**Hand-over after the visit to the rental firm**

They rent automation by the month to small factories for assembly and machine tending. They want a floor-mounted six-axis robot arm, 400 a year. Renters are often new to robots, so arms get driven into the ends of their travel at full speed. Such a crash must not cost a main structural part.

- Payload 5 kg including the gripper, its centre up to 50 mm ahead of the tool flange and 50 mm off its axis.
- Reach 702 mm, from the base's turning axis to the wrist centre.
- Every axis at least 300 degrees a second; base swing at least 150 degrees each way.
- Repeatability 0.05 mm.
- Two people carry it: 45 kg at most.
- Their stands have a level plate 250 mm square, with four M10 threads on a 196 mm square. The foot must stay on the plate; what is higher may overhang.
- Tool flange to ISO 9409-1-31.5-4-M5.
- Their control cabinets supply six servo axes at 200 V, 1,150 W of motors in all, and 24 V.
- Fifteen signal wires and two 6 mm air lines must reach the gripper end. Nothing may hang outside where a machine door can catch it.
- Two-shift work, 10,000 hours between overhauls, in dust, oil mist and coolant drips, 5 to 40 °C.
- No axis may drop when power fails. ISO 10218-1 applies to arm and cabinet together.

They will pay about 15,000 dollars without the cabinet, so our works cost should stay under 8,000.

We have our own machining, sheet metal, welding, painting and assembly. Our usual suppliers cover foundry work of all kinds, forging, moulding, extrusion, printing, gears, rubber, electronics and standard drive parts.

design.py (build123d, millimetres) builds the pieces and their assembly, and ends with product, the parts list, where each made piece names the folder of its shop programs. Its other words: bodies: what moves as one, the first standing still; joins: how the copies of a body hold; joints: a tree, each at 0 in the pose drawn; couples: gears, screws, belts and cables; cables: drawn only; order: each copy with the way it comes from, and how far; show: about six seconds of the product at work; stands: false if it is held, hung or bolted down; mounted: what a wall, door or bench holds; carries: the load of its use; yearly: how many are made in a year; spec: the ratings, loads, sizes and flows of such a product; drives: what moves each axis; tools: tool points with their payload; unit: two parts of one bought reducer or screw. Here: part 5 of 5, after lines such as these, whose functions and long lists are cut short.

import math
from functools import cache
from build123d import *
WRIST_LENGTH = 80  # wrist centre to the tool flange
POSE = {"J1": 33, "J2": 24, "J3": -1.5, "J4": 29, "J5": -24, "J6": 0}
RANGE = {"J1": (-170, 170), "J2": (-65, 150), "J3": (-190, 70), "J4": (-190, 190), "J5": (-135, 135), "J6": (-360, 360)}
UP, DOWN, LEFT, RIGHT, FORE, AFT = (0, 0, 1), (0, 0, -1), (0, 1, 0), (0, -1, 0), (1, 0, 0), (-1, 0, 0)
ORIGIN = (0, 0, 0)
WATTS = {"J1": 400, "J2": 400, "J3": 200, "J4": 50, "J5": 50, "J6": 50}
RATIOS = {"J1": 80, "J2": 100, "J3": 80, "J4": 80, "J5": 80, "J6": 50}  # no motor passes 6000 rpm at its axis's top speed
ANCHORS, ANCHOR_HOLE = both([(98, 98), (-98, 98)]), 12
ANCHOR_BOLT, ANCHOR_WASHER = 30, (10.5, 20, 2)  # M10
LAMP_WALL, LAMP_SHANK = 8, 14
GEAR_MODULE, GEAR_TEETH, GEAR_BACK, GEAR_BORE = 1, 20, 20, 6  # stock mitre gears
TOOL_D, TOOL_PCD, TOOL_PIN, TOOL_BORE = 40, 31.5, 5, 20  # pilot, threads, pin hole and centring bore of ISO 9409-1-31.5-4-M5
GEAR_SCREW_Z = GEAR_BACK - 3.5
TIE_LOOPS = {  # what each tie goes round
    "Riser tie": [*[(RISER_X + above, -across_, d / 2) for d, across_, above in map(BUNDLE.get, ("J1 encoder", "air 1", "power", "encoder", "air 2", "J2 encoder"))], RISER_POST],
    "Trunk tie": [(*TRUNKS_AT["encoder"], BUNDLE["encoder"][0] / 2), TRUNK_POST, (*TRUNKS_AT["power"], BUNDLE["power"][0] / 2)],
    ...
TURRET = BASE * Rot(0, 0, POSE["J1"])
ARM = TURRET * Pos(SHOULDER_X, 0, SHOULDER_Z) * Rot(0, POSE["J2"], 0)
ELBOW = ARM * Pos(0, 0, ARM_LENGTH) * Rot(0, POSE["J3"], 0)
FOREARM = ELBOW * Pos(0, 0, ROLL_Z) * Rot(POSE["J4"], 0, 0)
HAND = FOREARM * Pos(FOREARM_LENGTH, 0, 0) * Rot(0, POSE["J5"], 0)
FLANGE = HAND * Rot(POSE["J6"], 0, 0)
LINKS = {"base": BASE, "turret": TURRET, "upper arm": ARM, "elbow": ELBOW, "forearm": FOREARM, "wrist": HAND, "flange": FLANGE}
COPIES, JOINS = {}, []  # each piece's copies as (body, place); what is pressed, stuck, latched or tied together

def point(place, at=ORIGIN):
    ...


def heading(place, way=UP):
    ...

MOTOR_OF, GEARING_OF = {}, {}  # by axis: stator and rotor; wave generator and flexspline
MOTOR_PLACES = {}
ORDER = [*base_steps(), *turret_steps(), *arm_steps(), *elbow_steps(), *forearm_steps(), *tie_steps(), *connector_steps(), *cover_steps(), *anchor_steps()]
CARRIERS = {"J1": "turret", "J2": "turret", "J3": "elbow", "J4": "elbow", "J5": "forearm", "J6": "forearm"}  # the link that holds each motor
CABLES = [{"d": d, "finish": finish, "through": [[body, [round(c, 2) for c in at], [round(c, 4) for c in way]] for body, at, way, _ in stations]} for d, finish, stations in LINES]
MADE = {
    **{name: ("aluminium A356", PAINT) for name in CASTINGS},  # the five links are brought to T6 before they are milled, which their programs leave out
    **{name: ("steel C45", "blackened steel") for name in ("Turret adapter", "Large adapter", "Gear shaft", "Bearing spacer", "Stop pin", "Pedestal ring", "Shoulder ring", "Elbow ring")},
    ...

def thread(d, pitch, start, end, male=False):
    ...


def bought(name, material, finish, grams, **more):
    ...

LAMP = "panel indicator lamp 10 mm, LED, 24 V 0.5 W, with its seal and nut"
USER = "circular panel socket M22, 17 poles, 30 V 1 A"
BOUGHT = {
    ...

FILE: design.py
    "Mitre gear": bought(f"mitre gear module {GEAR_MODULE}, {GEAR_TEETH} teeth, bore {GEAR_BORE}, hardened", "steel C45", "blackened steel", 18, threads=[thread(3, 0.5, (8, 0, GEAR_SCREW_Z), (GEAR_BORE / 2, 0, GEAR_SCREW_Z))]),
    "Gear set screw": {"bought": "ISO4026 M3x5"},
    **{name: {"bought": "ISO4026 M6x6"} for name in ("Grease plug", "Small blanking plug")},
    "Large blanking plug": {"bought": "ISO4026 M8x8"},
    "Anchor washer": {"bought": "ISO7089 M10"},
    "Zeroing plug": bought("hexagon screw plug M6", "steel", "zinc steel", 4, threads=[thread(6, 1, ORIGIN, (0, 0, -7), True)]),
    "User socket": bought(USER, "zinc", "nickel", 30, threads=[thread(22, 1, ORIGIN, (0, 0, -12), True)]),
    "Socket insert": bought(USER, "PBT-GF30", "black plastic", 12),
    "Socket nut": bought("panel nut M22x1", "brass", "nickel", 4, threads=[thread(22, 1, ORIGIN, (0, 0, 3))]),
    "Air union": bought("push-in bulkhead union M12 for 6 mm tube, 10 bar", "brass", "nickel", 14, threads=[thread(12, 1, ORIGIN, (0, 0, -12), True)]),
    "Union nut": bought("panel nut M12x1", "brass", "nickel", 2, threads=[thread(12, 1, ORIGIN, (0, 0, 3))]),
    "Air plug": bought("blanking plug for 6 mm push-in fittings", "PP", "#8e2530 plastic", 1),
    "Harness socket": bought("heavy-duty bulkhead connector size 10B with locking levers, 42 poles and earth, 250 V 10 A", "aluminium", "aluminium", 170),
    "Encoder socket": bought("heavy-duty bulkhead connector size 6B with locking levers, module insert of 50 signal poles, 50 V 4 A", "aluminium", "aluminium", 140),
    "Harness plug": bought("heavy-duty cable hood size 10B with gland, 42 poles and earth, 250 V 10 A", "aluminium", "aluminium", 200),
    "Encoder plug": bought("heavy-duty cable hood size 6B with gland, module insert of 50 signal poles, 50 V 4 A", "aluminium", "aluminium", 160),
    "Plug block": bought("keyed multipole plug block, 250 V 10 A", "PA6", "white plastic", 40),
    "Lamp": bought(LAMP, "PC", "#e8e4dc plastic", 8, threads=[thread(10, 0.75, ORIGIN, (0, 0, -LAMP_SHANK), True)]),
    "Lamp nut": bought(LAMP, "brass", "nickel", 1.5, threads=[thread(10, 0.75, ORIGIN, (0, 0, 3))]),
    "Toothed washer": {"bought": "toothed lock washer DIN 6798 A M4", "material": "spring steel", "finish": "zinc steel"},
    **{name: bought("cable tie 4.8 x 200, nylon, 220 N", "PA6", "white plastic", 1, flexible=True) for name in TIE_LOOPS},
    "Earth tag": bought("ring terminal M4, 1.5 mm2", "copper", "tin", 1),
}


def hinge(name, parent, child, place, way=UP, **more):
    return {"name": name, "type": "hinge", "on": parent, "moves": child, "at": point(place), "axis": heading(place, way), **more}


AXES = [("J1", TURRET, UP), ("J2", ARM, LEFT), ("J3", ELBOW, LEFT), ("J4", FOREARM, FORE), ("J5", HAND, LEFT), ("J6", FLANGE, FORE)]
# rated and peak torque in N m: the motor's, times the ratio, less losses, and no more than the reducer bears; degrees a second
# J1's peak is held to what the J2 bearing takes as tilt, and its speed, by the cabinet, to what its stop pin takes. The wrist's rated torques are the moments that it may carry for good.
RATINGS = {"J1": (76, 178, 300), "J2": (87, 204, 350), "J3": (38, 96, 400), "J4": (8.9, 26, 450), "J5": (8.5, 25, 450), "J6": (4.8, 12, 720)}
BODIES = [*LINKS, *[f"{axis} rotor" for axis in POSE], "J5 input", "J6 input", "J6 cross shaft"]
ANCHOR_BOLTS = [f"Cap screw M10x{ANCHOR_BOLT}-{k + 1}" for k in range(len(ANCHORS))]


def toward(**angles):
    return {axis: angle - POSE[axis] for axis, angle in angles.items()}


product = {
    "name": "Six-axis industrial robot arm, 5 kg",
    "yearly": 400,
    "pieces": {**{name: {"folder": name.lower().replace(" ", "_"), "material": material, "finish": finish} for name, (material, finish) in MADE.items()}, **BOUGHT},
    "bodies": {body: [f"{name}-{k + 1}" for name, known in COPIES.items() for k, (owner, _) in enumerate(known) if owner == body] for body in BODIES},
    "joins": JOINS,
    "joints": [
        *[hinge(axis, BODIES[k], BODIES[k + 1], place, way, range=[end - POSE[axis] for end in RANGE[axis]]) for k, (axis, place, way) in enumerate(AXES)],
        *[hinge(f"{axis} rotor", CARRIERS[axis], f"{axis} rotor", MOTOR_PLACES[axis]) for axis in POSE],
        hinge("J5 input", "forearm", "J5 input", HAND, LEFT),
        hinge("J6 input", "wrist", "J6 input", HAND, FORE),
        hinge("J6 cross shaft", "wrist", "J6 cross shaft", HAND, RIGHT),
    ],
    "couples": [
        *[{"follows": f"{axis} {part}", "drive": axis, "ratio": sense * RATIOS[axis], "between": GEARING_OF[axis], "unit": True}
          for axis, part, sense in (("J1", "rotor", 1), ("J2", "rotor", -1), ("J3", "rotor", 1), ("J4", "rotor", -1), ("J5", "input", -1), ("J6", "input", -1))],
        {"follows": "J5 rotor", "drive": "J5 input", "between": ["Motor pulley-1", "Wrist pulley-1"], "belt": "Timing belt-1"},
        {"follows": "J6 cross shaft", "drive": "J6 input", "ratio": -1, "between": ["Mitre gear-1", "Mitre gear-2"]},
        {"follows": "J6 rotor", "drive": "J6 cross shaft", "between": ["Motor pulley-2", "Wrist pulley-2"], "belt": "Timing belt-2"},  # it also makes one turn with each turn of J5, which the controller allows for
    ],
    "drives": [{"joint": axis, "by": MOTOR_OF[axis], "rated": rated, "peak": peak, "speed": speed, "brake": True, **({"with": "J5"} if axis == "J6" else {})} for axis, (rated, peak, speed) in RATINGS.items()],
    "tools": [{"on": "Tool flange-1", "at": point(FLANGE, (WRIST_LENGTH, 0, 0)), "payload_kg": 5}],
    # Supply: the controller, in its own cabinet, takes 200 to 240 V and holds the six amplifiers with their overload trips, the brake outputs and the two-channel stop circuit, whose contactors cut the amplifiers.
    # Motor rail: 200 V three-phase from each amplifier, through the power socket; 8.5 A peak for J1 and J2 (0.75 mm2), 4.8 A for J3 (0.5 mm2), 2 A for J4 to J6 (0.3 mm2).
    # A motor's black lead has three phases, earth and the brake pair: 7 across for J1 and J2, 6 for J3, 5.5 for the wrist. The black trunk, 10 across, has the 24 cores of J3 to J6 and the lamp's pair.
    # Brake rail: 24 V, 2 A from the controller, one switched pair in each motor's black lead (0.3 A each); the lamp takes 20 mA of it while the motors are on.
    # Encoder rail: 5 V, 1 A from the amplifiers, through the smaller socket; each grey lead, 5 across, carries it, one serial pair to the amplifier's input, and the backup pair. The grey trunk, 9 across, has twelve pairs in a screen.
    # Backup rail: 3.6 V, 0.2 mA from the lithium cell on the battery board, through its fuse and blocking diode and by the red lead to the encoder socket.
    # J1 and J2 have leads of their own from the sockets. The black and the grey trunk end at the plug block in the elbow, which feeds J3 to J6 and the lamp.
    # Earth: green wires from the power socket to screws of their own on the connector plate, the base and the upper arm; turret, elbow and forearm by the earth core of the motors that are bolted to them.
    # User lines: 15 wires, 30 V 1 A, from socket to socket; two blue air tubes, 6 bar, from union to union. Two white tubes lead J1's grease from and to the turret's side.
    "cables": CABLES,
    "order": ORDER,
    "show": [
        {"move": toward(J1=-25, J2=35, J3=10, J4=0, J5=45, J6=0), "seconds": 1.1},
        {"move": toward(J2=55, J3=10, J5=25), "seconds": 0.6},
        {"move": toward(J2=10, J3=-10, J5=90), "seconds": 0.7},
        {"move": toward(J1=150, J2=-20, J3=-25, J4=180, J5=-60, J6=180), "seconds": 1.4},
        {"move": toward(J1=110, J2=50, J3=5, J4=0, J5=35, J6=-180), "seconds": 1.1},
        {"move": toward(**POSE), "seconds": 1.2},
    ],
    "stands": False,
    "mounted": ["Base-1", *ANCHOR_BOLTS],
    "carries": [{"on": ["Tool flange-1"], "newtons": 150}],  # the payload, at 3 g
    "spec": {"grams": 36000, "volts": 200, "watts": sum(WATTS.values()), "mates": [["Tool flange-1", f"PCD {TOOL_PCD}"], ["Base-1", f"holes {2 * ANCHORS[0][0]}"]]},
}
